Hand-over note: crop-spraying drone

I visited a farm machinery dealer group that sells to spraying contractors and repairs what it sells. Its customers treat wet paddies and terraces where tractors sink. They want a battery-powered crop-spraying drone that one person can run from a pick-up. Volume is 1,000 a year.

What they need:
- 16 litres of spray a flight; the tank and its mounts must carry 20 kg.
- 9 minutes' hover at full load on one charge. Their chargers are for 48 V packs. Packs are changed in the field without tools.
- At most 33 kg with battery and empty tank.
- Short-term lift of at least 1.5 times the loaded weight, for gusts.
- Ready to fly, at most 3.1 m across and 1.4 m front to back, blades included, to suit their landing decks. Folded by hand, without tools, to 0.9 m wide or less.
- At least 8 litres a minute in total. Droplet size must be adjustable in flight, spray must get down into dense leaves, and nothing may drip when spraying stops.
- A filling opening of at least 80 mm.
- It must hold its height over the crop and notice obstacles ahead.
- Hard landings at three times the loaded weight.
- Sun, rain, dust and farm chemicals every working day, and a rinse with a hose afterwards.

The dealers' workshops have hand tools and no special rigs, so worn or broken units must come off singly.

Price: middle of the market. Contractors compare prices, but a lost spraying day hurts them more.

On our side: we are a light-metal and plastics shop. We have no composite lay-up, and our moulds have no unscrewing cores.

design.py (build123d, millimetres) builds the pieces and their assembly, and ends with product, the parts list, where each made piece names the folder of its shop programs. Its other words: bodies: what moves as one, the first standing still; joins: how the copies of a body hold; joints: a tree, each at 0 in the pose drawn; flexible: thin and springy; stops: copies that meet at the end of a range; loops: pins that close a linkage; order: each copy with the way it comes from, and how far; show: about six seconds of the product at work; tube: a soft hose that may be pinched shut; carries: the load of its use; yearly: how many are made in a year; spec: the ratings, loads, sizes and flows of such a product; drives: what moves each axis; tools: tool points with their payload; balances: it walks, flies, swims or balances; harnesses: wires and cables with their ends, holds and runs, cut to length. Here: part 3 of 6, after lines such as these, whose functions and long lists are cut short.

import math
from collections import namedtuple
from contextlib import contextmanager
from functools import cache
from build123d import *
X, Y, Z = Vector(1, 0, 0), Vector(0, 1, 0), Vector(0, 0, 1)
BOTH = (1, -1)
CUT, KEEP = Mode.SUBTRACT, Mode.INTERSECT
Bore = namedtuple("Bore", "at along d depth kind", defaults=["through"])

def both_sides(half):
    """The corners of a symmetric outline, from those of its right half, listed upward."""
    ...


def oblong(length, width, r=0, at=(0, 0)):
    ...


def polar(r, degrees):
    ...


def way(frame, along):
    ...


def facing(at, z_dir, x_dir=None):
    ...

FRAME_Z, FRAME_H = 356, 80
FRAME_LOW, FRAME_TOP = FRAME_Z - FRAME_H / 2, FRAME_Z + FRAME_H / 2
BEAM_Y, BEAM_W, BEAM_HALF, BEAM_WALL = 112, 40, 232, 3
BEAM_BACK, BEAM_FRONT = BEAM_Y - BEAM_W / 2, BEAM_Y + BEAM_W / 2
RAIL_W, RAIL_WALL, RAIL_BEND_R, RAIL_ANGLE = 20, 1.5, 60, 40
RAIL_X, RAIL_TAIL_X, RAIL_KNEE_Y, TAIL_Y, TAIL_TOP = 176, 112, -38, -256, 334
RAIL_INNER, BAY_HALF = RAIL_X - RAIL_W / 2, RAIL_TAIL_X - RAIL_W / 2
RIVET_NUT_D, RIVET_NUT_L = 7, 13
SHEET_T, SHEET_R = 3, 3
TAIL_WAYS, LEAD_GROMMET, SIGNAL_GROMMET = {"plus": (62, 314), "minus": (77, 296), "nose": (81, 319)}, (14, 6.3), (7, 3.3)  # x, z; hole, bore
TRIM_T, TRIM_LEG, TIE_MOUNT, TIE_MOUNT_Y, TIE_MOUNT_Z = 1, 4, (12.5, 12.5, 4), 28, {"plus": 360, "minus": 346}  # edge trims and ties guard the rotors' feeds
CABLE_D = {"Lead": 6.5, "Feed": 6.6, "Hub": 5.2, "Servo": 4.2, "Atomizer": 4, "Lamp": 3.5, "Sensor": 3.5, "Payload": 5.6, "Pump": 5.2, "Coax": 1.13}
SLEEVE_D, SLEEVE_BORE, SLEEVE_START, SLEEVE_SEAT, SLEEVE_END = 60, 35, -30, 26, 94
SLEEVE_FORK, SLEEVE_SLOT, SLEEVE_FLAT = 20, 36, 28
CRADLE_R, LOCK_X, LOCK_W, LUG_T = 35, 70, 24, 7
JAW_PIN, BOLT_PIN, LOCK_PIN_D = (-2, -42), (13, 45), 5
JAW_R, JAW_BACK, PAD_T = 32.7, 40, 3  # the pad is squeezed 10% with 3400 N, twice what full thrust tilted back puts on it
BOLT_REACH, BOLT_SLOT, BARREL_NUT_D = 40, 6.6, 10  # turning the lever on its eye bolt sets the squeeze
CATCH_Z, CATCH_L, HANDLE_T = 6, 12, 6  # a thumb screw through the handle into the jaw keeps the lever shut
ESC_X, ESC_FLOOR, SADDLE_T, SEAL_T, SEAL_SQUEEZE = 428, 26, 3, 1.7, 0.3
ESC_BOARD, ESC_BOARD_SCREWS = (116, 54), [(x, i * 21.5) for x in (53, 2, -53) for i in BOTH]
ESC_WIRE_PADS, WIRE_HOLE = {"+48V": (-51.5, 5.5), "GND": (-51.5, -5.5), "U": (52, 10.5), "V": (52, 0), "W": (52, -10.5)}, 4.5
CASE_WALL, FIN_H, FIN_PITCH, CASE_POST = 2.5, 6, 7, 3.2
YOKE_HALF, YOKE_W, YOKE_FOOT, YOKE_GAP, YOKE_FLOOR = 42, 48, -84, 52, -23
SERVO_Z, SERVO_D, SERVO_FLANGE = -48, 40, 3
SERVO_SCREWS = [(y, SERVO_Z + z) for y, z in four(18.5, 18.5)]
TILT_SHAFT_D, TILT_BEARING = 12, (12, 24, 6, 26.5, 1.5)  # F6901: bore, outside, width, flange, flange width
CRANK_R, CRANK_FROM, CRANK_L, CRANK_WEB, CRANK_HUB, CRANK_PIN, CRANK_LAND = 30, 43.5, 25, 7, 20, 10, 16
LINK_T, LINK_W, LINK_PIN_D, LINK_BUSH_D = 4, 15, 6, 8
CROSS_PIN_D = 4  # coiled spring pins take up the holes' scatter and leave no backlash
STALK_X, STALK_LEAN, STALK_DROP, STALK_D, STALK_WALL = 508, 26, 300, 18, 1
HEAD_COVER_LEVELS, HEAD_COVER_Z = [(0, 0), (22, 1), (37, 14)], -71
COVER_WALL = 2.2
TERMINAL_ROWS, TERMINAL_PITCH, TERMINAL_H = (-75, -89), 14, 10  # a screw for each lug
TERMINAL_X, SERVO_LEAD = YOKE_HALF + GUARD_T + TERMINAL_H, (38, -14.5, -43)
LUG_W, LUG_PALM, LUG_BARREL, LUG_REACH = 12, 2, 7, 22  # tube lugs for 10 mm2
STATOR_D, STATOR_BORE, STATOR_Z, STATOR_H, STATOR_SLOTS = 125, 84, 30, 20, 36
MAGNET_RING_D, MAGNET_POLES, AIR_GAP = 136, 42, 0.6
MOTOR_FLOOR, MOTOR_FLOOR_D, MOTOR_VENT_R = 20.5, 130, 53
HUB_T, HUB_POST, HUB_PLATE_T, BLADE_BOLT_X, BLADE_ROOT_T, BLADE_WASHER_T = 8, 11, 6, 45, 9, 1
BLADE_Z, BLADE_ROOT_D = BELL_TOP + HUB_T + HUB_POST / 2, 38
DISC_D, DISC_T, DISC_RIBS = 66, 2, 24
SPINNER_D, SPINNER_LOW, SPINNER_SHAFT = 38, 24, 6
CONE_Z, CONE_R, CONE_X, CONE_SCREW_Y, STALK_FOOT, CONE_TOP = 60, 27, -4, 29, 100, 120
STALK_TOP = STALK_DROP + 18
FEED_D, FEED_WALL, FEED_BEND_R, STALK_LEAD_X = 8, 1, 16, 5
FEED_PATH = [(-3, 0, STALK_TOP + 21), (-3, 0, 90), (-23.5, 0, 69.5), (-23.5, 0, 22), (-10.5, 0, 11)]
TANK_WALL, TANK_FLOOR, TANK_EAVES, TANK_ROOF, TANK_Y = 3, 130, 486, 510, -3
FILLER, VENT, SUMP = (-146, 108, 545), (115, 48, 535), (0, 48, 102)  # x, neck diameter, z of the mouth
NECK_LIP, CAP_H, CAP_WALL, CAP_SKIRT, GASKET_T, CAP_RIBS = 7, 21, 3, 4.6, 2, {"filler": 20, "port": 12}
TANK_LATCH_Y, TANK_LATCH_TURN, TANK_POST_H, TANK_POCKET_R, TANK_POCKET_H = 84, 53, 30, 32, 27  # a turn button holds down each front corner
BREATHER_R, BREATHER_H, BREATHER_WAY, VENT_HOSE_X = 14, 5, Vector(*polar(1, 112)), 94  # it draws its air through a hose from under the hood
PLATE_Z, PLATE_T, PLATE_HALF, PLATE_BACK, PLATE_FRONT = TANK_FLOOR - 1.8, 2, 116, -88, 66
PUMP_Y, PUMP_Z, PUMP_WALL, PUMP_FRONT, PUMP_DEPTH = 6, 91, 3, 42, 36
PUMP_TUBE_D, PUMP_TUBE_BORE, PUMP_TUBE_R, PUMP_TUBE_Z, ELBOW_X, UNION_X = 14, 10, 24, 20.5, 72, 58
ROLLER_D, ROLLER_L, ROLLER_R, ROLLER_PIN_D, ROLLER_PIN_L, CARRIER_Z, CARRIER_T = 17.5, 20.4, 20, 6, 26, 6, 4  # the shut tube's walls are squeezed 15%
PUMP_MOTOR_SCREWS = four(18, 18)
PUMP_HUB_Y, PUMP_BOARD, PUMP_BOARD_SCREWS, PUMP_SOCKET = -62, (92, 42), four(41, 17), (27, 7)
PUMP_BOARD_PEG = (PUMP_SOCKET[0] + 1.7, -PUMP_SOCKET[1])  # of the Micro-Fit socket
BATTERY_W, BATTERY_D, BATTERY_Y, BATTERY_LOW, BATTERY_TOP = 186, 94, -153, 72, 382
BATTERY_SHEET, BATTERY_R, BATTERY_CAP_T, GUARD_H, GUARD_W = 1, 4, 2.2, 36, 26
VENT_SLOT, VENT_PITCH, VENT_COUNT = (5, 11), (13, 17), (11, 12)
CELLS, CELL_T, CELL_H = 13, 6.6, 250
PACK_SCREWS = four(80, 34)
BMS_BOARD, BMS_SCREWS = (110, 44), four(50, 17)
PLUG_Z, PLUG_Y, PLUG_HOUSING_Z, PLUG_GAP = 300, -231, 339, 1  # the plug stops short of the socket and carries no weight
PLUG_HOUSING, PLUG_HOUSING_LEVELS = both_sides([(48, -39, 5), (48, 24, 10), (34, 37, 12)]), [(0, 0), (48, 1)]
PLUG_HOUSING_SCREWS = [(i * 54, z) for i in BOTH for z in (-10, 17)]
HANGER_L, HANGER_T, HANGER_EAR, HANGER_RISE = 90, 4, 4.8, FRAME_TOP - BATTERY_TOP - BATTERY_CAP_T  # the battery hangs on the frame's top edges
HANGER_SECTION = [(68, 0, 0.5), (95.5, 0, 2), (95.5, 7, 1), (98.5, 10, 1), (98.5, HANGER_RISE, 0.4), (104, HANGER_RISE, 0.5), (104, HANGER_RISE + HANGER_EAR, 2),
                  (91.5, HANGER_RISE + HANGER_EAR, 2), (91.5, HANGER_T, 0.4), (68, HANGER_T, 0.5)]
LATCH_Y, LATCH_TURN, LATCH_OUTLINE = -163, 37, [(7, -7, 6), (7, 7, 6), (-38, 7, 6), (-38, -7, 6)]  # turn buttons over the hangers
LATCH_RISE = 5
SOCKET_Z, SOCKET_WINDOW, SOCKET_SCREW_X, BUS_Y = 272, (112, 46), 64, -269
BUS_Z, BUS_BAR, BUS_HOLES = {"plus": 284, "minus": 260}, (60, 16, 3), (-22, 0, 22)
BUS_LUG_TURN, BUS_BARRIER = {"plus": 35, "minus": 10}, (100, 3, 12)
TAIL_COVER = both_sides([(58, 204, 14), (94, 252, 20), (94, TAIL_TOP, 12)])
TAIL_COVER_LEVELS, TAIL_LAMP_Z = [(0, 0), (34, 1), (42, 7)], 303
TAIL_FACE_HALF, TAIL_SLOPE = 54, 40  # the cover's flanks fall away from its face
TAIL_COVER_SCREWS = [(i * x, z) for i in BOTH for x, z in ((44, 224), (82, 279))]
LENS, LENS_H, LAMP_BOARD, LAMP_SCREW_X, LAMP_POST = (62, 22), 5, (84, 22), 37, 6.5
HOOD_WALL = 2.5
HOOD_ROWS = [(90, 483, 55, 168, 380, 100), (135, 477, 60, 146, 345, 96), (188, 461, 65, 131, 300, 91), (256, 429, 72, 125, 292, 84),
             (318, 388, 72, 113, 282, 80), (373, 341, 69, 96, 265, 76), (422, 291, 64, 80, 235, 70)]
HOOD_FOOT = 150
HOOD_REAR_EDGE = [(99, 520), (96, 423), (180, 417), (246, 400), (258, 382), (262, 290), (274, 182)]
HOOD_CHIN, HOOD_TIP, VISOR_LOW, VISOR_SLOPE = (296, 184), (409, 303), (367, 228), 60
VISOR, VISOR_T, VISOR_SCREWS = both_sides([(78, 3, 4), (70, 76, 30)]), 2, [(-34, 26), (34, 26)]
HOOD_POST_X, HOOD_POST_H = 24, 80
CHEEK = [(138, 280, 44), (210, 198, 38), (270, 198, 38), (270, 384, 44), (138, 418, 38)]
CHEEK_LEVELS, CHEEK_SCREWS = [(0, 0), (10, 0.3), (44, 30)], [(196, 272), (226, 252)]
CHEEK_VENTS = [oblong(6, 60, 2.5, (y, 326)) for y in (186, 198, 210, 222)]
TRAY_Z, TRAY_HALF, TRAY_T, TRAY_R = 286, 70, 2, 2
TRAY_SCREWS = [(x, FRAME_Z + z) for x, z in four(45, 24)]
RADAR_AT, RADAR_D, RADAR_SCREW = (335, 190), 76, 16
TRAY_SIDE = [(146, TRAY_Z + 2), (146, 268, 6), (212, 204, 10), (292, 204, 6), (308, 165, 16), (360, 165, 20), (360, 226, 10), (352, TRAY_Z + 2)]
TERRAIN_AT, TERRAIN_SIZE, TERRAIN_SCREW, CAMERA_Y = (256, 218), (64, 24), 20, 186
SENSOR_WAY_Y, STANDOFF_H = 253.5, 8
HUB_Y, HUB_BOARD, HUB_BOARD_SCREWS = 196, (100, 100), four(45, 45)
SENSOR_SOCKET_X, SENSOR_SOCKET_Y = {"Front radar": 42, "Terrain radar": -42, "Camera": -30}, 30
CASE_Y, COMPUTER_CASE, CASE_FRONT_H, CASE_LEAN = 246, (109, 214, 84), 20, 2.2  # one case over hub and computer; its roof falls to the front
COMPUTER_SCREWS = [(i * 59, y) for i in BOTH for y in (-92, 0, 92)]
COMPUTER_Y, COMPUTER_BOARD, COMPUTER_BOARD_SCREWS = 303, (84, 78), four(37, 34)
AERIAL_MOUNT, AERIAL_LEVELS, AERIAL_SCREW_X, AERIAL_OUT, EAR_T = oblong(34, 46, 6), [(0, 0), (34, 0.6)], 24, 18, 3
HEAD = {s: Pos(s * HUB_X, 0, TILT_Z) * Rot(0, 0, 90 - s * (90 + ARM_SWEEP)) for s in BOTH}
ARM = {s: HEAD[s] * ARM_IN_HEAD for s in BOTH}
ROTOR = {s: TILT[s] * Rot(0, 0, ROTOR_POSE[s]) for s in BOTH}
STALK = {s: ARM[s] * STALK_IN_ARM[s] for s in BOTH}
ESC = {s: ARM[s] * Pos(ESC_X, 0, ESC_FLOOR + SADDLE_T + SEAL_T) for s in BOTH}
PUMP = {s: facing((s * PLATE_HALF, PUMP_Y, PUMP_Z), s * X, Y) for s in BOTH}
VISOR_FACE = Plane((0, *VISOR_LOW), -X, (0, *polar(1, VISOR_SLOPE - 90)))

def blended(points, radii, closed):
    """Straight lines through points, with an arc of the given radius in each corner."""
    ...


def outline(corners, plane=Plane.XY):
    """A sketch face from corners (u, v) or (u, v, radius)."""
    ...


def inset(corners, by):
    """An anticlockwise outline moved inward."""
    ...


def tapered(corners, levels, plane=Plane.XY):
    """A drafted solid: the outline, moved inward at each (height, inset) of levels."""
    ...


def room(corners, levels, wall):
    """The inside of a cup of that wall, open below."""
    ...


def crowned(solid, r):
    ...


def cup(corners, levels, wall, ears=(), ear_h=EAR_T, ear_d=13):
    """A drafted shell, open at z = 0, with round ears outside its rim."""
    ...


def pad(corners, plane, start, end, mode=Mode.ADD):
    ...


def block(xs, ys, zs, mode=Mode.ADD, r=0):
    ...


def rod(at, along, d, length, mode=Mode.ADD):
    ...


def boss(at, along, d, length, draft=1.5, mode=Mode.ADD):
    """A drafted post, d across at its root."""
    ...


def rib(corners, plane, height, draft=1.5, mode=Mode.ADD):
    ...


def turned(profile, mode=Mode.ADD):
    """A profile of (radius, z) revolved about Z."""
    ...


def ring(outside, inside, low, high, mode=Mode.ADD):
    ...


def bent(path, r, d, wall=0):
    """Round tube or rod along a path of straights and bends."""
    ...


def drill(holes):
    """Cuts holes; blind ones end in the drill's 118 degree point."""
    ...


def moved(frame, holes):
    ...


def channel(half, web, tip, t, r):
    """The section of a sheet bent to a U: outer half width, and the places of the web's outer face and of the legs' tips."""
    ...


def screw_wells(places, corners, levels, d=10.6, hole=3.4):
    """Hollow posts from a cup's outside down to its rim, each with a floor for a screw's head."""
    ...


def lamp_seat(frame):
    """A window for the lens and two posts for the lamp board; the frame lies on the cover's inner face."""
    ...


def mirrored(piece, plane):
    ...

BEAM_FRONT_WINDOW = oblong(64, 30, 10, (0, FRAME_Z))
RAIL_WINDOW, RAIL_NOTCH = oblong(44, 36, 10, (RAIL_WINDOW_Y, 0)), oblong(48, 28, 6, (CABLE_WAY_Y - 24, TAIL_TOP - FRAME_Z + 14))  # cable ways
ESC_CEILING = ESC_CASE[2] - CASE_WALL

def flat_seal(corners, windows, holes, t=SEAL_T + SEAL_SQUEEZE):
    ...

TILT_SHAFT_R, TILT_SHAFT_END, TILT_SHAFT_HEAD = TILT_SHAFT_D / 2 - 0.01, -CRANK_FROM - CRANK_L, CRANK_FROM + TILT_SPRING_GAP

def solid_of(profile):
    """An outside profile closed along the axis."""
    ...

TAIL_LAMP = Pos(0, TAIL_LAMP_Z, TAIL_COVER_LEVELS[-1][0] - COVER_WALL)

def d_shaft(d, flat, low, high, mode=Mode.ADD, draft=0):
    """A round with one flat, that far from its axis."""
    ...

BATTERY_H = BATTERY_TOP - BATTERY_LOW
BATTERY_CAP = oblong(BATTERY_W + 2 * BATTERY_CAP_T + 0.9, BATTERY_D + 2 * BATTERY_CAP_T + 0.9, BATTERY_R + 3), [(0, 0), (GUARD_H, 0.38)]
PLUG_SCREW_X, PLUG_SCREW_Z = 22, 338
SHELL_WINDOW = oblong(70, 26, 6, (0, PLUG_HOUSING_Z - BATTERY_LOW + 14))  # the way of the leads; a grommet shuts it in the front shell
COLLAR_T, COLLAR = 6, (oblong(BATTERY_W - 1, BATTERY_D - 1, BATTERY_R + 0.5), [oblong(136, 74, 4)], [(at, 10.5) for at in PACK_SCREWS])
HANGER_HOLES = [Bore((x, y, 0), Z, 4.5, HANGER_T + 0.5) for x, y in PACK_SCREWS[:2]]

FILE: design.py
@cache
def make_battery_shell():
    with BuildPart() as shell:
        pad(channel(BATTERY_W / 2, -BATTERY_D / 2, -0.1, BATTERY_SHEET, BATTERY_R), Plane.XY, 0, BATTERY_H)
        rows = [28 + k * VENT_PITCH[1] for k in range(VENT_COUNT[1])]
        with BuildSketch(Plane.XZ):
            with Locations(*[((k - (VENT_COUNT[0] - 1) / 2) * VENT_PITCH[0], z) for k in range(VENT_COUNT[0]) for z in rows]):
                SlotOverall(VENT_SLOT[1], VENT_SLOT[0], rotation=90)
            with Locations(*[(x, PLUG_HOUSING_Z - BATTERY_LOW + z) for x, z in PLUG_HOUSING_SCREWS]):
                Circle(2.1)  # for M3 clinch nuts
            add(outline(SHELL_WINDOW))
        extrude(amount=BATTERY_D, mode=CUT)
        with BuildSketch(Plane.YZ):
            with Locations(*[(y, z) for y in (-9, -26) for z in rows[1:]]):
                Circle(VENT_SLOT[0] / 2)
        extrude(amount=BATTERY_W, both=True, mode=CUT)
    return shell.part


def battery_cap_room():
    """The inside of the cap, and the gaps that leave a guard at each corner."""
    depth = GUARD_H - BATTERY_CAP_T
    inside = tapered(BATTERY_CAP[0], [(-1, BATTERY_CAP_T), (depth, BATTERY_CAP_T + 0.37)])
    gaps = [Solid.extrude(outline(both_sides([(size / 2 - GUARD_W + 10, -1), (size / 2 - GUARD_W, depth - 4, 4)]), plane.offset(-reach)), plane.z_dir * 2 * reach)
            for size, plane, reach in ((BATTERY_W, Plane.XZ, BATTERY_D / 2 + 6), (BATTERY_D, Plane.YZ, BATTERY_W / 2 + 6))]
    return inside.fuse(*gaps)


@cache
def make_battery_cap():
    with BuildPart() as cap:
        add(crowned(tapered(*BATTERY_CAP), 2.5))
        add(battery_cap_room(), mode=CUT)
        for x, y in PACK_SCREWS:
            rod((x, y, 0), Z, 4.5, GUARD_H, CUT)
    return cap.part


@cache
def make_battery_hanger():
    with BuildPart() as hanger:
        pad(HANGER_SECTION, Plane.XZ, -HANGER_L / 2, HANGER_L / 2)
        drill(HANGER_HOLES)
    return hanger.part


@cache
def make_battery_collar():  # closed-cell foam; shuts the board's room off from the cells' vents
    return flat_seal(*COLLAR, COLLAR_T)


@cache
def make_battery_latch():
    with BuildPart() as latch:
        pad(LATCH_OUTLINE, Plane.XY, 0, LINK_T)
        rod((0, 0, 0), Z, LINK_PIN_D + 0.3, LINK_T, CUT)
    return latch.part


def plug_notch():
    return tapered(oblong(72, 12, 0, (0, -39)), [(-1, 0), (PLUG_HOUSING_LEVELS[-1][0] - 4.5, 0.8)])


@cache
def make_plug_housing():
    with BuildPart() as housing:
        for x, z in PLUG_HOUSING_SCREWS:
            pad(oblong(14, 12, 4, (x - math.copysign(2, x), z)), Plane.XY, 0, EAR_T)
            rod((x, z, 0), Z, 3.4, EAR_T, CUT)
        cup(PLUG_HOUSING, PLUG_HOUSING_LEVELS, 3)
        add(plug_notch(), mode=CUT)
        for i in BOTH:
            rod((i * PLUG_SCREW_X, PLUG_SCREW_Z - PLUG_HOUSING_Z, 20), Z, 4.5, 40, CUT)
    return housing.part


@cache
def make_bus_bar():
    with BuildPart() as bar:
        pad(oblong(*BUS_BAR[:2], 3), Plane.XY, 0, BUS_BAR[2])
        for x in BUS_HOLES:
            rod((x, 0, 0), Z, 5.5, BUS_BAR[2], CUT)
    return bar.part


def tail_slopes(wall):
    """What lies outside the tail cover's two flanks, and that far into them."""
    up, out = polar(1, TAIL_SLOPE)
    flanks = [Plane((i * TAIL_FACE_HALF, SOCKET_Z, TAIL_COVER_LEVELS[-1][0]), Y, (i * out, 0, up)) for i in BOTH]
    return [Solid.extrude(outline(oblong(300, 130, 0, (0, -i * 20)), flank.offset(-wall)), flank.z_dir * 60) for i, flank in zip(BOTH, flanks)]


@cache
def make_tail_cover():
    with BuildPart() as cover:
        cup(TAIL_COVER, TAIL_COVER_LEVELS, COVER_WALL)
        for z, length in ((274, 92), (250, 92)):
            rib(oblong(length, 2.4, 1, (0, z)), Plane.XY.offset(TAIL_COVER_LEVELS[-1][0] - 0.5), 2.5, 5)
        for slope in tail_slopes(COVER_WALL):
            add(room(TAIL_COVER, TAIL_COVER_LEVELS, COVER_WALL / 2) & slope)
        screw_wells(TAIL_COVER_SCREWS, TAIL_COVER, TAIL_COVER_LEVELS)
        add(tail_slopes(0), mode=CUT)
        lamp_seat(TAIL_LAMP)
    return cover.part


# ---------------------------------------------------------------- Nose
HOOD_SEAT = FRAME_TOP + HOOD_POST_H + 5.3  # under the heads of the two top screws
HOOD_HOLES = [*moved(VISOR_FACE.location, [Bore((u, v, 0), -Z, 4.5, HOOD_WALL + 1) for u, v in VISOR_SCREWS]),
              *[Bore((i * HOOD_POST_X, BEAM_Y, HOOD_SEAT), -Z, 5.5, 5) for i in BOTH]]
AERIAL_LEAN = math.degrees(math.atan2(AERIAL_LEVELS[1][1], AERIAL_LEVELS[1][0]))
AERIAL_FOOT = Pos(0, AERIAL_MOUNT[1][1], 0) * Rot(AERIAL_LEAN, 0, 0) * Pos(0, 0, AERIAL_OUT) * Rot(-90, 0, 0)
AERIAL_HOLES = moved(AERIAL_FOOT, [Bore((0, 0, 0), -Z, 8.2, 4)])


@cache
def hood_skin(wall):
    """The nose as a solid, that far inside the hood's outer face."""
    sections = []
    for k, (y, top, top_half, wide, wide_z, foot) in enumerate(HOOD_ROWS):
        before, after = HOOD_ROWS[max(k - 1, 0)], HOOD_ROWS[min(k + 1, len(HOOD_ROWS) - 1)]
        sink = wall * (math.hypot(1, (after[1] - before[1]) / (after[0] - before[0])) - 1.05)
        corners = both_sides([(foot, HOOD_FOOT - 3 * wall), (wide, wide_z, 30), (top_half, top - sink, 26)])
        sections.append(outline(inset(corners, 1.05 * wall), Plane.XZ.offset(-y)).outer_wire())
    return Solid.make_loft(sections)


def visor_line(wall):
    """The lower and upper end, from the side, of the hood's front wall, that far inside its face."""
    return [(p.Y, p.Z) for p in (VISOR_FACE.from_local_coords((0, v, -wall)) for v in (-120, 330))]


def hood_room(wall):
    low, high = visor_line(wall)
    return hood_skin(wall) & Solid.extrude(outline([(0, low[1]), low, high, (0, high[1])], Plane.YZ.offset(-200)), X * 400)


@cache
def hood_moulding():
    with BuildPart() as hood:
        add(hood_skin(0))
        pad([*HOOD_REAR_EDGE, HOOD_CHIN, VISOR_LOW, visor_line(0)[1]], Plane.YZ, -200, 200, KEEP)
        add(hood_room(HOOD_WALL), mode=CUT)
        block((-100, 100), (HOOD_TIP[0], HOOD_ROWS[-1][0]), (HOOD_FOOT, FRAME_TOP), CUT)
    return hood.part


@cache
def make_hood():
    with BuildPart() as hood:
        add(hood_moulding())
        drill(HOOD_HOLES)
    return hood.part


@cache
def make_visor():
    with BuildPart() as visor:
        pad(VISOR, Plane.XY, 0, VISOR_T + 1)
        pad(inset(VISOR, 2), Plane.XY, VISOR_T, VISOR_T + 1, CUT)
        for u, v in VISOR_SCREWS:
            rod((u, v, 0), Z, 4.5, VISOR_T, CUT)
    return visor.part


@cache
def make_cheek_right():
    with BuildPart() as cheek:
        cup(CHEEK, CHEEK_LEVELS, COVER_WALL)
        screw_wells(CHEEK_SCREWS, CHEEK, CHEEK_LEVELS)
        for vent in CHEEK_VENTS:
            pad(vent, Plane.XY, 30, 50, CUT)
    return cheek.part


@cache
def make_cheek_left():
    return mirrored(make_cheek_right(), Plane.YZ)


@cache
def make_nose_tray():
    low, top = TRAY_Z - TRAY_T, TRAY_Z
    slope = math.tan(math.radians(VISOR_SLOPE))
    outer, inner = (VISOR_FACE.from_local_coords((0, 14, -HOOD_WALL - t)) for t in (0, TRAY_T))
    spine = [(BEAM_FRONT, FRAME_TOP - 6), (BEAM_FRONT, low, TRAY_R + TRAY_T), (inner.Y + (low - inner.Z) / slope, low, TRAY_R), (inner.Y, inner.Z), (outer.Y, outer.Z),
             (outer.Y + (top - outer.Z) / slope, top, TRAY_R + TRAY_T), (BEAM_FRONT + TRAY_T, top, TRAY_R), (BEAM_FRONT + TRAY_T, FRAME_TOP - 6)]
    with BuildPart() as tray:
        pad(channel(TRAY_HALF, top, HOOD_FOOT, TRAY_T, TRAY_R), Plane.XZ, -450, 0)
        pad([*TRAY_SIDE[:-1], (TRAY_SIDE[-1][0], top - 14, 6), TRAY_SIDE[-1]], Plane.YZ, -TRAY_HALF, TRAY_HALF, KEEP)
        pad(spine, Plane.YZ, -56, 56)
        pad(BEAM_FRONT_WINDOW, Plane.XZ, -BEAM_FRONT - TRAY_T, -BEAM_FRONT, CUT)
        for x, z in TRAY_SCREWS:
            rod((x, BEAM_FRONT, z), Y, 5.5, TRAY_T, CUT)
        for at, d in [*[((x, HUB_Y + y), 4.2) for x, y in HUB_BOARD_SCREWS], *[((y, COMPUTER_Y + x), 4.2) for x, y in COMPUTER_BOARD_SCREWS],
                      *[((x, CASE_Y + y), 4.2) for x, y in COMPUTER_SCREWS], *[((i * 13, CAMERA_Y), 3.4) for i in BOTH],
                      *[((x, SENSOR_WAY_Y), SIGNAL_GROMMET[0]) for x in SENSOR_SOCKET_X.values()], ((0, COMPUTER_Y), 4.5)]:
            rod((*at, low), Z, d, TRAY_T, CUT)
        for at, d in [*[(at, 2.3) for at in CHEEK_SCREWS], *[((y + i * apart, z), 4.5) for (y, z), apart in ((RADAR_AT, RADAR_SCREW), (TERRAIN_AT, TERRAIN_SCREW)) for i in BOTH]]:
            rod((-TRAY_HALF, *at), X, d, 2 * TRAY_HALF, CUT)
        for u, v in VISOR_SCREWS:
            rod(VISOR_FACE.from_local_coords((u, v, 0)), -VISOR_FACE.z_dir, 3.3, 8, CUT)
    return tray.part


RADAR_CAP_H = 8


@cache
def make_radar_cap():
    r = RADAR_D / 2
    with BuildPart() as cap:
        turned([(r - COVER_WALL, 0), (r, 0), (r - 0.3, RADAR_CAP_H, 3), (0, RADAR_CAP_H), (0, RADAR_CAP_H - COVER_WALL), (r - COVER_WALL - 0.2, RADAR_CAP_H - COVER_WALL, 1)])
        for i in BOTH:
            boss((i * RADAR_SCREW, 0, RADAR_CAP_H - 1), -Z, 8.6, RADAR_CAP_H - 1)
            boss((i * RADAR_SCREW, 0, 0), Z, 4.6, RADAR_CAP_H, 1, CUT)
    return cap.part


@cache
def antenna_mount_moulding():
    with BuildPart() as mount:
        pad(oblong(2 * AERIAL_SCREW_X + 13, 16, 6), Plane.XY, 0, EAR_T)
        cup(AERIAL_MOUNT, AERIAL_LEVELS, 3)
        for i in BOTH:
            rod((i * AERIAL_SCREW_X, 0, 0), Z, 5.5, EAR_T, CUT)
    return mount.part


@cache
def make_antenna_mount():
    with BuildPart() as mount:
        add(antenna_mount_moulding())
        drill(AERIAL_HOLES)
    return mount.part


# ---------------------------------------------------------------- Circuit boards
BOARD_T = 1.6


def bare_board(size, holes, wires=()):
    with BuildPart() as board:
        pad(oblong(*size), Plane.XY, 0, BOARD_T)
        for x, y in holes:
            rod((x, y, 0), Z, 3.2, BOARD_T, CUT)
        for x, y in wires:
            rod((x, y, 0), Z, WIRE_HOLE, BOARD_T, CUT)
    return board.part


@cache
def make_controller_board():
    return bare_board(ESC_BOARD, ESC_BOARD_SCREWS, ESC_WIRE_PADS.values())


@cache
def make_hub_board():
    return bare_board(HUB_BOARD, HUB_BOARD_SCREWS)


@cache
def make_computer_board():
    return bare_board(COMPUTER_BOARD, COMPUTER_BOARD_SCREWS)


@cache
def make_pump_board():
    return bare_board(PUMP_BOARD, [*PUMP_BOARD_SCREWS, PUMP_BOARD_PEG])


@cache
def make_battery_board():
    return bare_board(BMS_BOARD, BMS_SCREWS)

LAMP_SCREWS = [(i * LAMP_SCREW_X, 0) for i in BOTH]


@cache
def make_lamp_board():
    return bare_board(LAMP_BOARD, LAMP_SCREWS)


# ---------------------------------------------------------------- Bought parts
BUTTON_HEAD = {3: (5.7, 1.65, 2), 4: (7.6, 2.2, 2.5), 5: (9.5, 2.75, 3), 6: (10.5, 3.3, 4), 8: (14, 4.4, 5)}  # ISO 7380: head, height, key
PAN_HEAD = {2.9: (5.5, 2.4), 4.2: (8, 3.5)}  # ISO 7049
NUTS = {"ISO7040 M5": (5, 8, 4.7, 6.2), "ISO7040 M8": (8, 13, 6.8, 9.2), "ISO4035 M8": (8, 13, 4, 4), "M16": (16, 19, 3, 3), "M20": (20, 26, 8, 8)}  # thread, flats, hexagon, height
LINK_PIN = (LINK_PIN_D, LINK_T + 1, 5, 7)  # shoulder, its length, thread, its length
LATCH_PIN = (LINK_PIN_D, LINK_PIN[1] + LATCH_RISE, *LINK_PIN[2:])
ELBOW_Z, ELBOW_REACH, PUMP_MOTOR_L, PLUG_LEAD_Z = 27, 22, 76, 350
GRIP = 0.045  # oversize of pushed-in plugs and fittings, on the radius
PACK_POST, PACK_TERMINAL_Y, PAYLOAD_MOUTH, GROMMET_LIP, FUSE_TAB, HANDLE_FOOT = 5, -42, 14, 1.5, 0.8, 4
O_RING, O_RING_GROOVE = (21, 1.5), (24.6, 20.4, 1.15)  # bore, cord; outside, inside, depth
SPRING_WASHER = {"Bus": (9.2, 5.1, 1.2), "Terminal": (11.8, 6.1, 1.6)}  # DIN 127, pressed flat: outside, bore, thickness


def hexagon(flats, low, high, mode=Mode.ADD):
    pad([polar(flats / math.sqrt(3), 60 * k) for k in range(6)], Plane.XY, low, high, mode)


@cache
def make_button_screw(d, length):
    head, h, key = BUTTON_HEAD[d]
    with BuildPart() as screw:
        turned(solid_of([(0.38 * d, -length), (d / 2, 0.12 * d - length), (d / 2, 0), (head / 2, 0), (head / 2, 0.15 * h), (0.42 * head, 0.6 * h), (0.22 * head, h)]))
        hexagon(key, 0.35 * h, h, CUT)
    return screw.part


@cache
def make_tapping_screw(d, length):
    head, h = PAN_HEAD[d]
    with BuildPart() as screw:
        turned(solid_of([(0.1 * d, -length), (d / 2, 0.8 * d - length), (d / 2, 0), (head / 2, 0), (head / 2, 0.58 * h), (0.33 * head, h)]))
        for size in ((d, d / 4), (d / 4, d)):
            pad(oblong(*size), Plane.XY, h / 2, h, CUT)
    return screw.part


@cache
def make_shoulder_screw(d, length, thread, thread_length):
    with BuildPart() as screw:
        turned(solid_of([(thread / 2, -length - thread_length), (thread / 2, -length), (d / 2 - 0.02, -length), (d / 2 - 0.02, 0), (0.8 * d, 0), (0.8 * d, 0.4 * d, 0.5)]))
        hexagon(d / 2, 0.1 * d, d, CUT)
    return screw.part


@cache
def make_eye_bolt():  # DIN 444
    with BuildPart() as bolt:
        rod((-3, 0, 0), X, 12, 6)
        rod((0, 0, 0), -Y, 5, BOLT_REACH + BARREL_NUT_D / 2)
        rod((-3, 0, 0), X, LOCK_PIN_D + 0.05, 6, CUT)
    return bolt.part


@cache
def make_barrel_nut():
    with BuildPart() as nut:
        rod((-LOCK_W / 2, 0, 0), X, BARREL_NUT_D - 0.1, LOCK_W)
        rod((0, -BARREL_NUT_D, 0), Y, 5, 2 * BARREL_NUT_D, CUT)
    return nut.part


def make_thumb_screw():  # DIN 464 M4
    return make_round(*solid_of([(1.5, -CATCH_L), (2, 0.5 - CATCH_L), (2, 0), (4, 0), (4, 6), (8, 6, 0.5), (8, 9.5, 0.5)]))


@cache
def make_nut(kind):
    d, flats, h, top = NUTS[kind]
    with BuildPart() as nut:
        hexagon(flats, 0, h)
        rod((0, 0, 0), Z, 0.86 * flats, top)
        rod((0, 0, 0), Z, d, top, CUT)
    return nut.part


@cache
def make_ring(outside, inside, low, high):
    """Washers, gaskets, plain bushes and standoffs."""
    with BuildPart() as piece:
        ring(outside, inside, low, high)
    return piece.part


@cache
def make_slab(length, width, t, r=0):
    """Pads and patches."""
    with BuildPart() as piece:
        pad(oblong(length, width, r), Plane.XY, 0, t)
    return piece.part


@cache
def make_round(*profile):
    with BuildPart() as piece:
        turned(list(profile))
    return piece.part


def make_dowel(d, length):
    return make_round(*solid_of([(0.4 * d, 0), (d / 2, 0.1 * d), (d / 2, length - 0.1 * d), (0.4 * d, length)]))


def make_spring_pin(d, length):
    return make_round((0.28 * d, 0), (0.43 * d, 0), (d / 2, 0.1 * d), (d / 2, length - 0.1 * d), (0.43 * d, length), (0.28 * d, length))


def make_rivet_nut():
    return make_round((0, -RIVET_NUT_L), (RIVET_NUT_D / 2, -RIVET_NUT_L), (RIVET_NUT_D / 2, 0), (2.5, 0), (2.5, 1 - RIVET_NUT_L), (0, 1 - RIVET_NUT_L))


def make_tank_nut():
    r = RIVET_NUT_D / 2
    return make_round((0, -RIVET_NUT_L), (r, -RIVET_NUT_L), (r, -1), (6, -1), (6, 0), (2.5, 0), (2.5, 1 - RIVET_NUT_L), (0, 1 - RIVET_NUT_L))


def make_clinch_nut(d, shank, body, h):
    return make_round((d / 2, -0.9), (shank / 2, -0.9), (shank / 2, 0), (body / 2, 0), (body / 2, h), (d / 2, h))


def make_grommet(hole, bore, wall):
    r, low, high = hole / 2, -GROMMET_LIP, wall + GROMMET_LIP
    return make_round((bore / 2, low), (r + 2, low), (r + 2, 0), (r, 0), (r, wall), (r + 1, wall), (r, high), (bore / 2, high))


def make_root_grommet():
    r, wall = SLEEVE_BORE / 2, SLEEVE_SEAT - SLEEVE_FORK
    return make_round((r - 2, -GROMMET_LIP, 1), (r + 2, -GROMMET_LIP), (r + 2, 0), (r, 0), (r, wall), (r + 0.4, wall), (r + 0.4, wall + GROMMET_LIP), (r - 2, wall + GROMMET_LIP, 1))


@cache
def make_o_ring():
    with BuildPart() as seal:
        Torus(sum(O_RING) / 2, O_RING[1] / 2)
    return seal.part


def make_tilt_bearing_outer():
    _, d, w, flange, t = TILT_BEARING
    return make_round((8.3, -w), (d / 2, -w), (d / 2, -t), (flange / 2, -t), (flange / 2, 0), (10.5, 0), (10.5, -0.5), (8.3, -0.5))


@cache
def make_circlip(outside, inside, t):
    with BuildPart() as clip:
        ring(outside, inside, 0, t)
        block((0, outside), (-2.5, 2.5), (0, t), CUT)
    return clip.part


@cache
def make_bowed_washer(outside, inside, t, h):
    r = (outside / 2) ** 2 / (2 * (h - t)) + (h - t) / 2
    with BuildPart() as washer:
        ring(outside, inside, -h, 2 * h)
        rod((-outside, 0, r + t), X, 2 * (r + t), 2 * outside, KEEP)
        rod((-outside, 0, r + t), X, 2 * r, 2 * outside, CUT)
    return washer.part


@cache
def make_jaw_pad():
    with BuildPart() as strip:
        rod((-10, 0, 0), X, 2 * JAW_R, 20)
        rod((-10, 0, 0), X, 2 * (JAW_R - PAD_T), 20, CUT)
        pad([(0, 0), polar(90, 120), polar(90, 240)], Plane.YZ, -10, 10, KEEP)
    return strip.part


@cache
def make_stator():
    with BuildPart() as stator:
        with BuildSketch(Plane.XY.offset(STATOR_Z)):
            Circle(STATOR_D / 2)
            Circle(STATOR_BORE / 2 + 0.02, mode=CUT)
            with PolarLocations(STATOR_D / 2, STATOR_SLOTS, 180 / STATOR_SLOTS):
                Rectangle(26, 2, mode=CUT)  # air passes between the coils
        extrude(amount=STATOR_H)
        with BuildSketch(Plane.XY.offset(STATOR_Z - 5)):  # the coils
            with PolarLocations(MOTOR_VENT_R, STATOR_SLOTS):
                Rectangle(12, 7.4)
        extrude(amount=STATOR_H + 10)
        block((46, 66), (-3.5, 3.5), (STATOR_Z - 6, STATOR_Z - 4))  # where the leads are potted
    return stator.part


@cache
def make_magnet_ring():
    with BuildPart() as magnets:
        with BuildSketch(Plane.XY.offset(STATOR_Z - 1)):
            Circle(MAGNET_RING_D / 2)
            Circle(STATOR_D / 2 + AIR_GAP, mode=CUT)
            with PolarLocations(STATOR_D / 2 + AIR_GAP, MAGNET_POLES):
                Rectangle(5, 1.6, mode=CUT)
        extrude(amount=STATOR_H + 2)
    return magnets.part


@cache
def make_servo_case():
    with BuildPart() as case:
        rod((-YOKE_HALF, 0, 0), X, SERVO_D, 80)
        pad(oblong(46, 46, 4), Plane.YZ, -YOKE_HALF - SERVO_FLANGE, -YOKE_HALF)
        rod((-YOKE_HALF - 1, 0, 0), -X, 32, SERVO_FLANGE, CUT)
        rod((-29.5, 0, 0), -X, TILT_SHAFT_D + 0.06, 20, CUT)
        for y, z in SERVO_SCREWS:
            rod((-YOKE_HALF, y, z - SERVO_Z), -X, 3.4, SERVO_FLANGE, CUT)
    return case.part


@cache
def make_servo_output():
    with BuildPart() as output:
        rod((-30, 0, 0), -X, 2 * TILT_SHAFT_R, -30 - TILT_SHAFT_END)
        rod((-CRANK_FROM - CRANK_PIN, -10, 0), Y, CROSS_PIN_D, 20, CUT)
    return output.part


TERMINALS = [(TERMINAL_X, k * TERMINAL_PITCH, z) for z in TERMINAL_ROWS for k in (-1, 0, 1)]


@cache
def make_terminal_block():
    foot, top, low = TERMINAL_X - TERMINAL_H, TERMINAL_ROWS[0] + 5, TERMINAL_ROWS[1] - 6
    with BuildPart() as terminals:
        block((foot, foot + EAR_T), (-22, 22), (low, top + 8))
        block((foot, TERMINAL_X), (-22, 22), (low, top))
        for y in (-TERMINAL_PITCH / 2, TERMINAL_PITCH / 2):
            block((foot, TERMINAL_X + 8), (y - 0.75, y + 0.75), (low, top + 8))
        for y, z in SERVO_SCREWS[1::2]:
            rod((foot, y, z), X, 3.4, EAR_T, CUT)
        for at in TERMINALS:
            rod(at, -X, 6, TERMINAL_H - 0.5, CUT)
    return terminals.part


@cache
def make_cable_lug(hole, angled=False):
    mouth, out = lug_mouth(angled)
    with BuildPart() as lug:
        block((-LUG_W / 2, LUG_REACH / 2 + LUG_BARREL / 2 + 0.5), (-LUG_W / 2, LUG_W / 2), (0, LUG_PALM), r=4)
        rod(mouth, -out, LUG_BARREL, LUG_REACH / 2 + 1)
        rod((0, 0, 0), Z, hole, LUG_PALM, CUT)
    return lug.part


def lug_mouth(angled=False):
    return (Vector(LUG_REACH / 2, 0, -LUG_REACH / 2), -Z) if angled else (Vector(LUG_REACH, 0, LUG_BARREL / 2 + 0.2), X)


@cache
def make_edge_trim(on_notch):
    """Rubber U-strip on a side beam's window, or on the notch that it shares with the tail frame."""
    corners, start, t = (RAIL_NOTCH, BAY_HALF - SHEET_T, SHEET_T + RAIL_WALL) if on_notch else (RAIL_WINDOW, RAIL_X + RAIL_W / 2 - RAIL_WALL, RAIL_WALL)
    with BuildPart() as trim:
        pad(inset(corners, -TRIM_LEG / (1 + on_notch)), Plane.YZ, start - TRIM_T, start + t + TRIM_T)
        pad(inset(corners, -TRIM_LEG - 1), Plane.YZ, start, start + t, CUT)
        pad(corners, Plane.YZ, start, start + t)
        pad(inset(corners, TRIM_T), Plane.YZ, start - TRIM_T, start + t + TRIM_T, CUT)
        if on_notch:
            pad(oblong(64, 44, 0, corners[0][:2]), Plane.YZ, 0, RAIL_X, KEEP)
    return trim.part


@cache
def make_tie_mount():
    with BuildPart() as mount:
        pad(oblong(*TIE_MOUNT[:2], 1), Plane.XY, 0, TIE_MOUNT[2])
        block((-2.2, 2.2), (-TIE_MOUNT[1], TIE_MOUNT[1]), (1, TIE_MOUNT[2] - 1.2), CUT)
    return mount.part


@cache
def make_atomizer_motor():
    with BuildPart() as motor:
        turned(solid_of([(SPINNER_D / 2 - 4, SPINNER_LOW), (SPINNER_D / 2, SPINNER_LOW + 5), (SPINNER_D / 2, CONE_Z)]))
        rod((CONE_X, 0, CONE_Z), -Z, 2 * CONE_R, 3)
        block((-40, FEED_PATH[2][0] + 4.2), (-4.2, 4.2), (CONE_Z - 3, CONE_Z), CUT, 4)
        for i in BOTH:
            rod((CONE_X, i * CONE_SCREW_Y, CONE_Z), -Z, 8, 3)
            rod((CONE_X, i * CONE_SCREW_Y, CONE_Z), -Z, 3.2, 3, CUT)
        rod((0, 0, SPINNER_LOW), Z, SPINNER_SHAFT + 0.06, 20.5, CUT)
    return motor.part


@cache
def make_atomizer_shaft():
    with BuildPart() as shaft:
        d_shaft(SPINNER_SHAFT, SPINNER_SHAFT / 2 - 0.5, DISC_T, 10)
        rod((0, 0, 10), Z, SPINNER_SHAFT, SPINNER_LOW + 10)
        rod((0, 0, SPINNER_LOW - 2.5), Z, 16, 1.5)  # slinger
        rod((0, 0, DISC_T), Z, 3, 8, CUT)
    return shaft.part


def elbow(start, corner, end, d, bore):
    for size, mode in ((d, Mode.ADD), (bore, CUT)):
        with BuildSketch(Plane(start, z_dir=Vector(corner) - Vector(start))) as section:
            Circle(size / 2)
        sweep(section.sketch, blended([Vector(start), Vector(corner), Vector(end)], [0, d / 2 + 0.5, 0], False), mode=mode)


@cache
def make_stalk_elbow():
    with BuildPart() as fitting:
        elbow((0, 0, 8), (0, 0, ELBOW_Z + 2), (-ELBOW_REACH, 0, ELBOW_Z + 2), 14, 6)
        rod((0, 0, 3), Z, 11, 5)
        rod((0, 0, 3), Z, FEED_D - 2 * GRIP, FEED_PATH[0][2] - STALK_TOP - 3, CUT)
    return fitting.part


@cache
def make_stalk_grommet():
    with BuildPart() as grommet:
        r = STALK_D / 2 - STALK_WALL + SEAL_SQUEEZE
        turned(solid_of([(r, -8), (r, 0), (STALK_D / 2, 0), (STALK_D / 2, 2)]))
        rod((FEED_PATH[0][0], 0, -8), Z, FEED_D - 2 * SEAL_SQUEEZE, 10, CUT)
        rod((STALK_LEAD_X, 0, -8), Z, CABLE_D["Atomizer"] - SEAL_SQUEEZE, 10, CUT)
    return grommet.part


@cache
def make_pump_fitting(angled):
    with BuildPart() as fitting:
        if angled:
            elbow((PUMP_FRONT - 4, 0, 0), (ELBOW_X, 0, 0), (ELBOW_X, 0, ELBOW_REACH), 13.7, 8)
        else:
            rod((PUMP_FRONT - 4, 0, 0), X, 13.7, UNION_X - PUMP_FRONT + 4)
        rod((PUMP_FRONT - 4, 0, 0), -X, PUMP_TUBE_BORE + 0.4, 4)
        boss((PUMP_FRONT - 8, 0, 0), -X, PUMP_TUBE_BORE + 1.2, 5, 8)  # barb
        rod((PUMP_FRONT + 0.2, 0, 0), X, 17, 3)
        rod((0, 0, 0), X, 8, UNION_X, CUT)
    return fitting.part


@cache
def make_pump_tube():
    r, end = PUMP_TUBE_R, PUMP_FRONT - 4
    with BuildPart() as tube:
        bent([(end, r, 0), (-r, r, 0), (-r, -r, 0), (end, -r, 0)], r - 0.5, PUMP_TUBE_D, (PUMP_TUBE_D - PUMP_TUBE_BORE) / 2)
    return tube.part


@cache
def make_pump_motor():
    with BuildPart() as motor:
        pad(oblong(46, 46, 4), Plane.XY, -PLATE_T - 6, -PLATE_T)
        rod((0, 0, -PUMP_MOTOR_L), Z, 42, PUMP_MOTOR_L - PLATE_T)
        rod((0, 0, -14.5), Z, 8.06, 15, CUT)
        for x, y in PUMP_MOTOR_SCREWS:
            rod((x, y, -PLATE_T), -Z, 4, 6, CUT)
    return motor.part


@cache
def make_pump_shaft():
    with BuildPart() as shaft:
        rod((0, 0, -14), Z, 8, 14 + CARRIER_Z)
        d_shaft(8, 3, CARRIER_Z, PUMP_DEPTH - 2)
    return shaft.part


OUTLET_AT = (0, PUMP_Y + ELBOW_X - TANK_Y, PUMP_Z - PUMP_TUBE_R - SUMP[2] + GASKET_T + CAP_WALL)


@cache
def make_strainer():
    with BuildPart() as strainer:
        turned([(7.5 - GRIP, -20), (12, -20), (12, -8), (15, -8), (15, 0), (10, 0), (10, 12), (9, 12), (9, 70), (0, 70), (0, 68), (5, 68), (5, -2), (7.5 - GRIP, -2)])
        ring(*O_RING_GROOVE[:2], -O_RING_GROOVE[2], 0, CUT)
        for i in BOTH:  # spanner flats
            block((i * 13.5, i * 16), (-10, 10), (-8, -2), CUT)
        for z in range(16, 66, 8):  # the screen's slots
            block((-10, 10), (-3, 3), (z, z + 2), CUT)
    return strainer.part


@cache
def make_outlet_tee():
    with BuildPart() as tee:
        rod(Vector(OUTLET_AT) - X * ELBOW_REACH, X, 18, 2 * ELBOW_REACH)
        elbow((0, 0, -2), (0, 0, OUTLET_AT[2]), OUTLET_AT, 15, 10)
        rod(Vector(OUTLET_AT) - X * ELBOW_REACH, X, 8, 2 * ELBOW_REACH, CUT)
    return tee.part


@cache
def make_cell_pack():
    with BuildPart() as pack:
        block((-76, 76), (-41, 41), (0, CELL_H))
        with BuildSketch(Plane.XY.offset(2)):
            with GridLocations(1, CELL_T, 1, CELLS):
                Rectangle(160, CELL_T - 0.6)
        extrude(amount=CELL_H - 4)
        for x, y in PACK_SCREWS:
            rod((x, y, 0), Z, 11, BATTERY_H)
            rod((x, y, 0), Z, 4, 12, CUT)
            rod((x, y, BATTERY_H), -Z, 4, 12, CUT)
        for x, y in BMS_SCREWS:
            rod((x, y, CELL_H), Z, 6, PACK_POST)
            rod((x, y, CELL_H + PACK_POST), -Z, 3, 6, CUT)
        for i in BOTH:
            block((i * PLUG_SCREW_X - 8, i * PLUG_SCREW_X + 8), (PACK_TERMINAL_Y + 8, PACK_TERMINAL_Y + 14), (CELL_H, PLUG_LEAD_Z - BATTERY_LOW + 8))
    return pack.part


@cache
def make_battery_handle():
    half, h = PACK_SCREWS[0][0], 11.2
    with BuildPart() as handle:
        block((-half, half), (-10, 10), (h - 4.5, h - 1))  # the strap slides in its end caps and lifts for the hand
        for i in BOTH:
            rib(oblong(22, 22, 5, (i * half, 0)), Plane.XY, h, 3)
            rod((i * half, 0, HANDLE_FOOT), Z, 8.4, h, CUT)
            rod((i * half, 0, 0), Z, 4.5, h, CUT)
    return handle.part


@cache
def make_blanking_grommet():
    with BuildPart() as grommet:
        for grow, start, end in ((2, 0, GROMMET_LIP), (0, -BATTERY_SHEET, 0), (1, -BATTERY_SHEET - 1, -BATTERY_SHEET)):
            pad(inset(SHELL_WINDOW, -grow), Plane.XZ.offset(BATTERY_D / 2), start, end)
    return grommet.part


@cache
def make_feed_fuse():
    with BuildPart() as fuse:
        block((-5, 5), (-5, 12), (0, FUSE_TAB), r=3)
        block((-7, 7), (10, 30), (0, 9), r=2)
        rod((0, 0, 0), Z, 5.3, FUSE_TAB, CUT)
    return fuse.part


def contacts(play, mode):
    """The blades stand on the aircraft's half; the battery's live contacts lie deep in their slots."""
    for x, w in ((-PLUG_SCREW_X, 18), (0, 10), (PLUG_SCREW_X, 18)):
        block((x - w / 2 - play, x + w / 2 + play), (PLUG_Y - 3 - play, PLUG_Y + 3 + play), (PLUG_Z - PLUG_GAP, PLUG_Z + 20 + 30 * play), mode)


PLUG_BACK = BATTERY_Y - BATTERY_D / 2 - PLUG_HOUSING_LEVELS[-1][0] + 3


@cache
def make_battery_plug():
    with BuildPart() as plug:
        block((-33, 33), (PLUG_BACK, PLUG_Y + 7), (PLUG_Z + 6, PLUG_LEAD_Z + 8), r=2)
        block((-33, 33), (PLUG_Y - 7, PLUG_Y + 7), (PLUG_Z, PLUG_Z + 6), r=2)
        contacts(0.05, CUT)
        for i in BOTH:
            rod((i * PLUG_SCREW_X, PLUG_BACK, PLUG_SCREW_Z), Y, 4, 9, CUT)
    return plug.part


@cache
def make_battery_socket():
    wall = TAIL_Y + SHEET_T
    with BuildPart() as socket:
        block((-44, 44), (wall, PLUG_Y + 13), (SOCKET_Z - 22, PLUG_Z - PLUG_GAP), r=2)
        block((-SOCKET_SCREW_X - 7, SOCKET_SCREW_X + 7), (wall, wall + 8), (SOCKET_Z - 12, SOCKET_Z + 12))
        pad(oblong(SOCKET_WINDOW[0] - 0.6, SOCKET_WINDOW[1] - 0.6, 3, (0, SOCKET_Z)), Plane.XZ, -wall, -BUS_Y)
        pad(oblong(*BUS_BARRIER[:2], 1, (0, SOCKET_Z)), Plane.XZ, -BUS_Y, BUS_BARRIER[2] - BUS_Y)
        contacts(0, Mode.ADD)
        for i in BOTH:
            rod((i * SOCKET_SCREW_X, wall, SOCKET_Z), Y, 4, 8, CUT)
        for z in BUS_Z.values():
            for x in BUS_HOLES:
                rod((x, BUS_Y, z), Y, 5, 11, CUT)
    return socket.part


def side_threads(apart):
    return [((s * (TRAY_HALF - TRAY_T), i * apart, 0), -s * X) for s in BOTH for i in BOTH]


@cache
def make_front_radar():
    with BuildPart() as radar:
        rod((TRAY_T - TRAY_HALF, 0, 0), X, RADAR_D, 2 * (TRAY_HALF - TRAY_T))
        for at, along in side_threads(RADAR_SCREW):
            rod(at, along, 4, 9, CUT)
    return radar.part


@cache
def make_terrain_radar():
    with BuildPart() as radar:
        pad(oblong(*TERRAIN_SIZE, 5), Plane.YZ, TRAY_T - TRAY_HALF, TRAY_HALF - TRAY_T)
        for at, along in side_threads(TERRAIN_SCREW):
            rod(at, along, 4, 9.5, CUT)
    return radar.part


@cache
def make_camera():
    with BuildPart() as camera:
        pad(oblong(36, 36, 4), Plane.XY, -34, 0)
        turned([(0, -46), (8, -46), (9, -48), (12, -48), (12, -34), (0, -34)])
        for i in BOTH:
            rod((i * 13, 0, 0), -Z, 3, 6, CUT)
    return camera.part


def make_antenna(collar, collar_h, d, h):
    return make_round(*solid_of([(4, -9), (4, 0), (collar / 2, 0), (collar / 2, collar_h, 1), (d / 2 + 1, collar_h + 5), (d / 2, h, 2)]))


def make_payload_socket():
    return make_round(*solid_of([(8, -10), (8, 0), (10, 0), (10, 4), (7.5, 4), (7.5, PAYLOAD_MOUTH)]))


def make_post(d, h):
    return make_round((0, -9), (2.5, -9), (2.5, 0), (d / 2, 0), (d / 2, h), (2.5, h), (2.5, h - 12), (0, h - 12))


def make_level_sensor():
    return make_round(*solid_of([(12, -14, 2), (12, 0), (8, 0), (8, 6.2), (8.5, 6.2), (7.5, 10), (4, 10), (4, 20), (7.5, 20), (7.5, 50), (4, 50), (4, 340)]))


@cache
def make_breather():
    with BuildPart() as valve:
        turned([(1.5, -12), (10, -12), (10, 0), (BREATHER_R, 0), (BREATHER_R, BREATHER_H, 0.8), (0, BREATHER_H), (0, BREATHER_H - 1), (1.5, BREATHER_H - 1)])
        rod((0, 0, BREATHER_H / 2), BREATHER_WAY, 2.5, BREATHER_R + 1, CUT)
        ring(*O_RING_GROOVE[:2], 0, O_RING_GROOVE[2], CUT)
    return valve.part


def make_tube_plug(bore):
    return make_round(*solid_of([(bore / 2 + GRIP, -10, 1), (bore / 2 + GRIP, 0, 1)]))


# ---------------------------------------------------------------- Where each copy lies, in the order of assembly
# Machine screws without a lock nut are set with threadlocker, which is not listed under the joins
PLACES, BODIES, JOINS, ORDER = {}, {"frame": []}, [], []
open_steps = [ORDER]


def listed(vector):
    return [round(v, 5) for v in vector]


def put(piece, places, comes=None, body="frame", join=(), travel=40):
    """Copies of a piece, each coming from a direction, or along a list of moves, in its own frame. join: pairs of a copy and the kind of join to it."""
    for place in places if isinstance(places, list) else [places]:
        PLACES.setdefault(piece, []).append(place)
        copy = f"{piece}-{len(PLACES[piece])}"
        BODIES.setdefault(body, []).append(copy)
        JOINS.extend([copy, other, kind] for other, kind in zip(join[::2], join[1::2]))
        steps, step = open_steps[-1], {}
        if isinstance(comes, list):
            step = {"path": [listed(way(place, move)) for move in comes]}
        elif comes is not None:
            step = {"from": listed(way(place, comes)), "travel": travel}
        if isinstance(places, list) and place is not places[0] and steps[-1].get("from") == step.get("from"):
            steps[-1]["put"].append(copy)
        else:
            steps.append({"put": [copy], **step})
    return copy


def with_it(piece, place, body):
    """The moving part of the bought unit that was put last."""
    copy = put(piece, place, body=body)
    open_steps[-1].pop()
    open_steps[-1][-1]["put"].append(copy)
    return copy


@contextmanager
def group(name, comes, travel, **more):
    """A sub-assembly that is built aside."""
    open_steps.append([])
    yield
    steps = open_steps.pop()
    open_steps[-1] += [{"group": name, "steps": steps}, {"put": ["@" + name], "from": listed(comes), "travel": travel, **more}]


def screws(size, frame, seats, body="frame"):
    """Screws on seats (point under the head, direction of the head)."""
    piece = f"Screw {size}" if size.startswith("M") else f"Tapping screw {size}"
    return put(piece, [frame * facing(at, out) for at, out in seats], Z, body, travel=float(size.split("x")[1]) + 3)


def heads(holes, above=0):
    return [(Vector(hole.at) - Vector(hole.along) * above, -Vector(hole.along)) for hole in holes]


def on_face(places, z, out=Z):
    return [((x, y, z), out) for x, y in places]


def board_on_standoffs(piece, frame, holes, sheet):
    """frame: the far face of the sheet."""
    put("Standoff", [frame * Pos(x, y) for x, y in holes], -Z, join=(sheet, "press"), travel=12)
    put(piece, frame * Pos(0, 0, STANDOFF_H), Z)
    screws("M3x6", frame, on_face(holes, STANDOFF_H + BOARD_T))


def fit_lamp(frame, cover, body):
    put("Lamp lens", frame * Pos(0, 0, -1.5), -Z, body, (cover, "glue"))
    put("Lamp board", frame * Pos(0, 0, -LAMP_POST - BOARD_T), -Z, body)
    screws("2.9x6.5", frame, on_face(LAMP_SCREWS, -LAMP_POST - BOARD_T, -Z), body)


def fit_latch(latch, pin, frame, body):
    """A turn button; the squeezed rubber washer keeps it where it is set."""
    put(latch, frame, X, body, travel=30)
    put("Latch washer", frame * Pos(0, 0, LINK_T), Z, travel=10)
    put(pin, frame * Pos(0, 0, LINK_PIN[1]), Z, travel=20)


def bolt_down(kind, seats, body="frame"):
    """A spring washer and a screw on each electric joint."""
    put(f"{kind} washer", seats, Z, body, travel=10)
    put(f"{kind} screw", [seat * Pos(0, 0, SPRING_WASHER[kind][2]) for seat in seats], Z, body, travel=17)


WORLD = Location()
RAIL = Pos(0, 0, FRAME_Z)
LOCK = {s: ARM[s] * Pos(LOCK_X, 0, 0) * Rot(0, 0, 90 - 90 * s) for s in BOTH}
BLADES = {(s, k): ROTOR[s] * Rot(0, 0, 180 * k) * Pos(BLADE_BOLT_X, 0, BLADE_Z) for s in BOTH for k in (0, 1)}
ROLLERS = {(s, k): PUMP[s] * Pos(*polar(ROLLER_R, 60 + 120 * k), PUMP_TUBE_Z - ROLLER_L / 2) for s in BOTH for k in range(3)}
STALK_ELBOW = {s: STALK[s] * Pos(FEED_PATH[0][0], 0, STALK_TOP) * Rot(0, 0, -s * 20) for s in BOTH}
ESC_BOARD_AT = {s: ESC[s] * Pos(0, 0, ESC_CEILING - CASE_POST) * Rot(180, 0, 0) for s in BOTH}
HUB_AT, COMPUTER_AT = Pos(0, HUB_Y, TRAY_Z - TRAY_T), Pos(0, COMPUTER_Y, TRAY_Z - TRAY_T) * Rot(0, 0, 90)
HEAD_COVER_AT = {s: HEAD[s] * facing((YOKE_HALF, 0, HEAD_COVER_Z), X, Y) for s in BOTH}
CASE_AT = Pos(0, CASE_Y, TRAY_Z + SEAL_T)
FUSE_AT = (BUS_HOLES[1], BUS_Z["plus"])
BUS_LUGS = {(s, pole): facing((s * BUS_HOLES[-1], BUS_Y - BUS_BAR[2], BUS_Z[pole]), -Y, (s * polar(1, turn)[0], 0, polar(1, turn)[1])) for s in BOTH for pole, turn in BUS_LUG_TURN.items()}
TERMINAL_LUGS = {s: [HEAD[s] * facing(at, X, Z if at[2] == TERMINAL_ROWS[0] else -Z) for at in TERMINALS] for s in BOTH}
FUSE = facing((FUSE_AT[0], BUS_Y - BUS_BAR[2], FUSE_AT[1]), -Y, X)
LATCH = {s: Pos(s * RAIL_TAIL_X, LATCH_Y, FRAME_TOP + LATCH_RISE) * Rot(0, 0, 90 - s * (90 - LATCH_TURN)) for s in BOTH}
TANK_LATCH = {s: Pos(s * RAIL_X, TANK_LATCH_Y, FRAME_TOP + TANK_POST_H) * Rot(0, 0, 90 - s * (90 - TANK_LATCH_TURN)) for s in BOTH}
PUMP_HUB_AT, PACK = Pos(0, PUMP_HUB_Y, PLATE_Z) * Rot(0, 180, 0), Pos(0, BATTERY_Y, BATTERY_LOW)
PUMP_COVER_AT = PUMP_HUB_AT * Pos(0, 0, PLATE_T + SEAL_T)
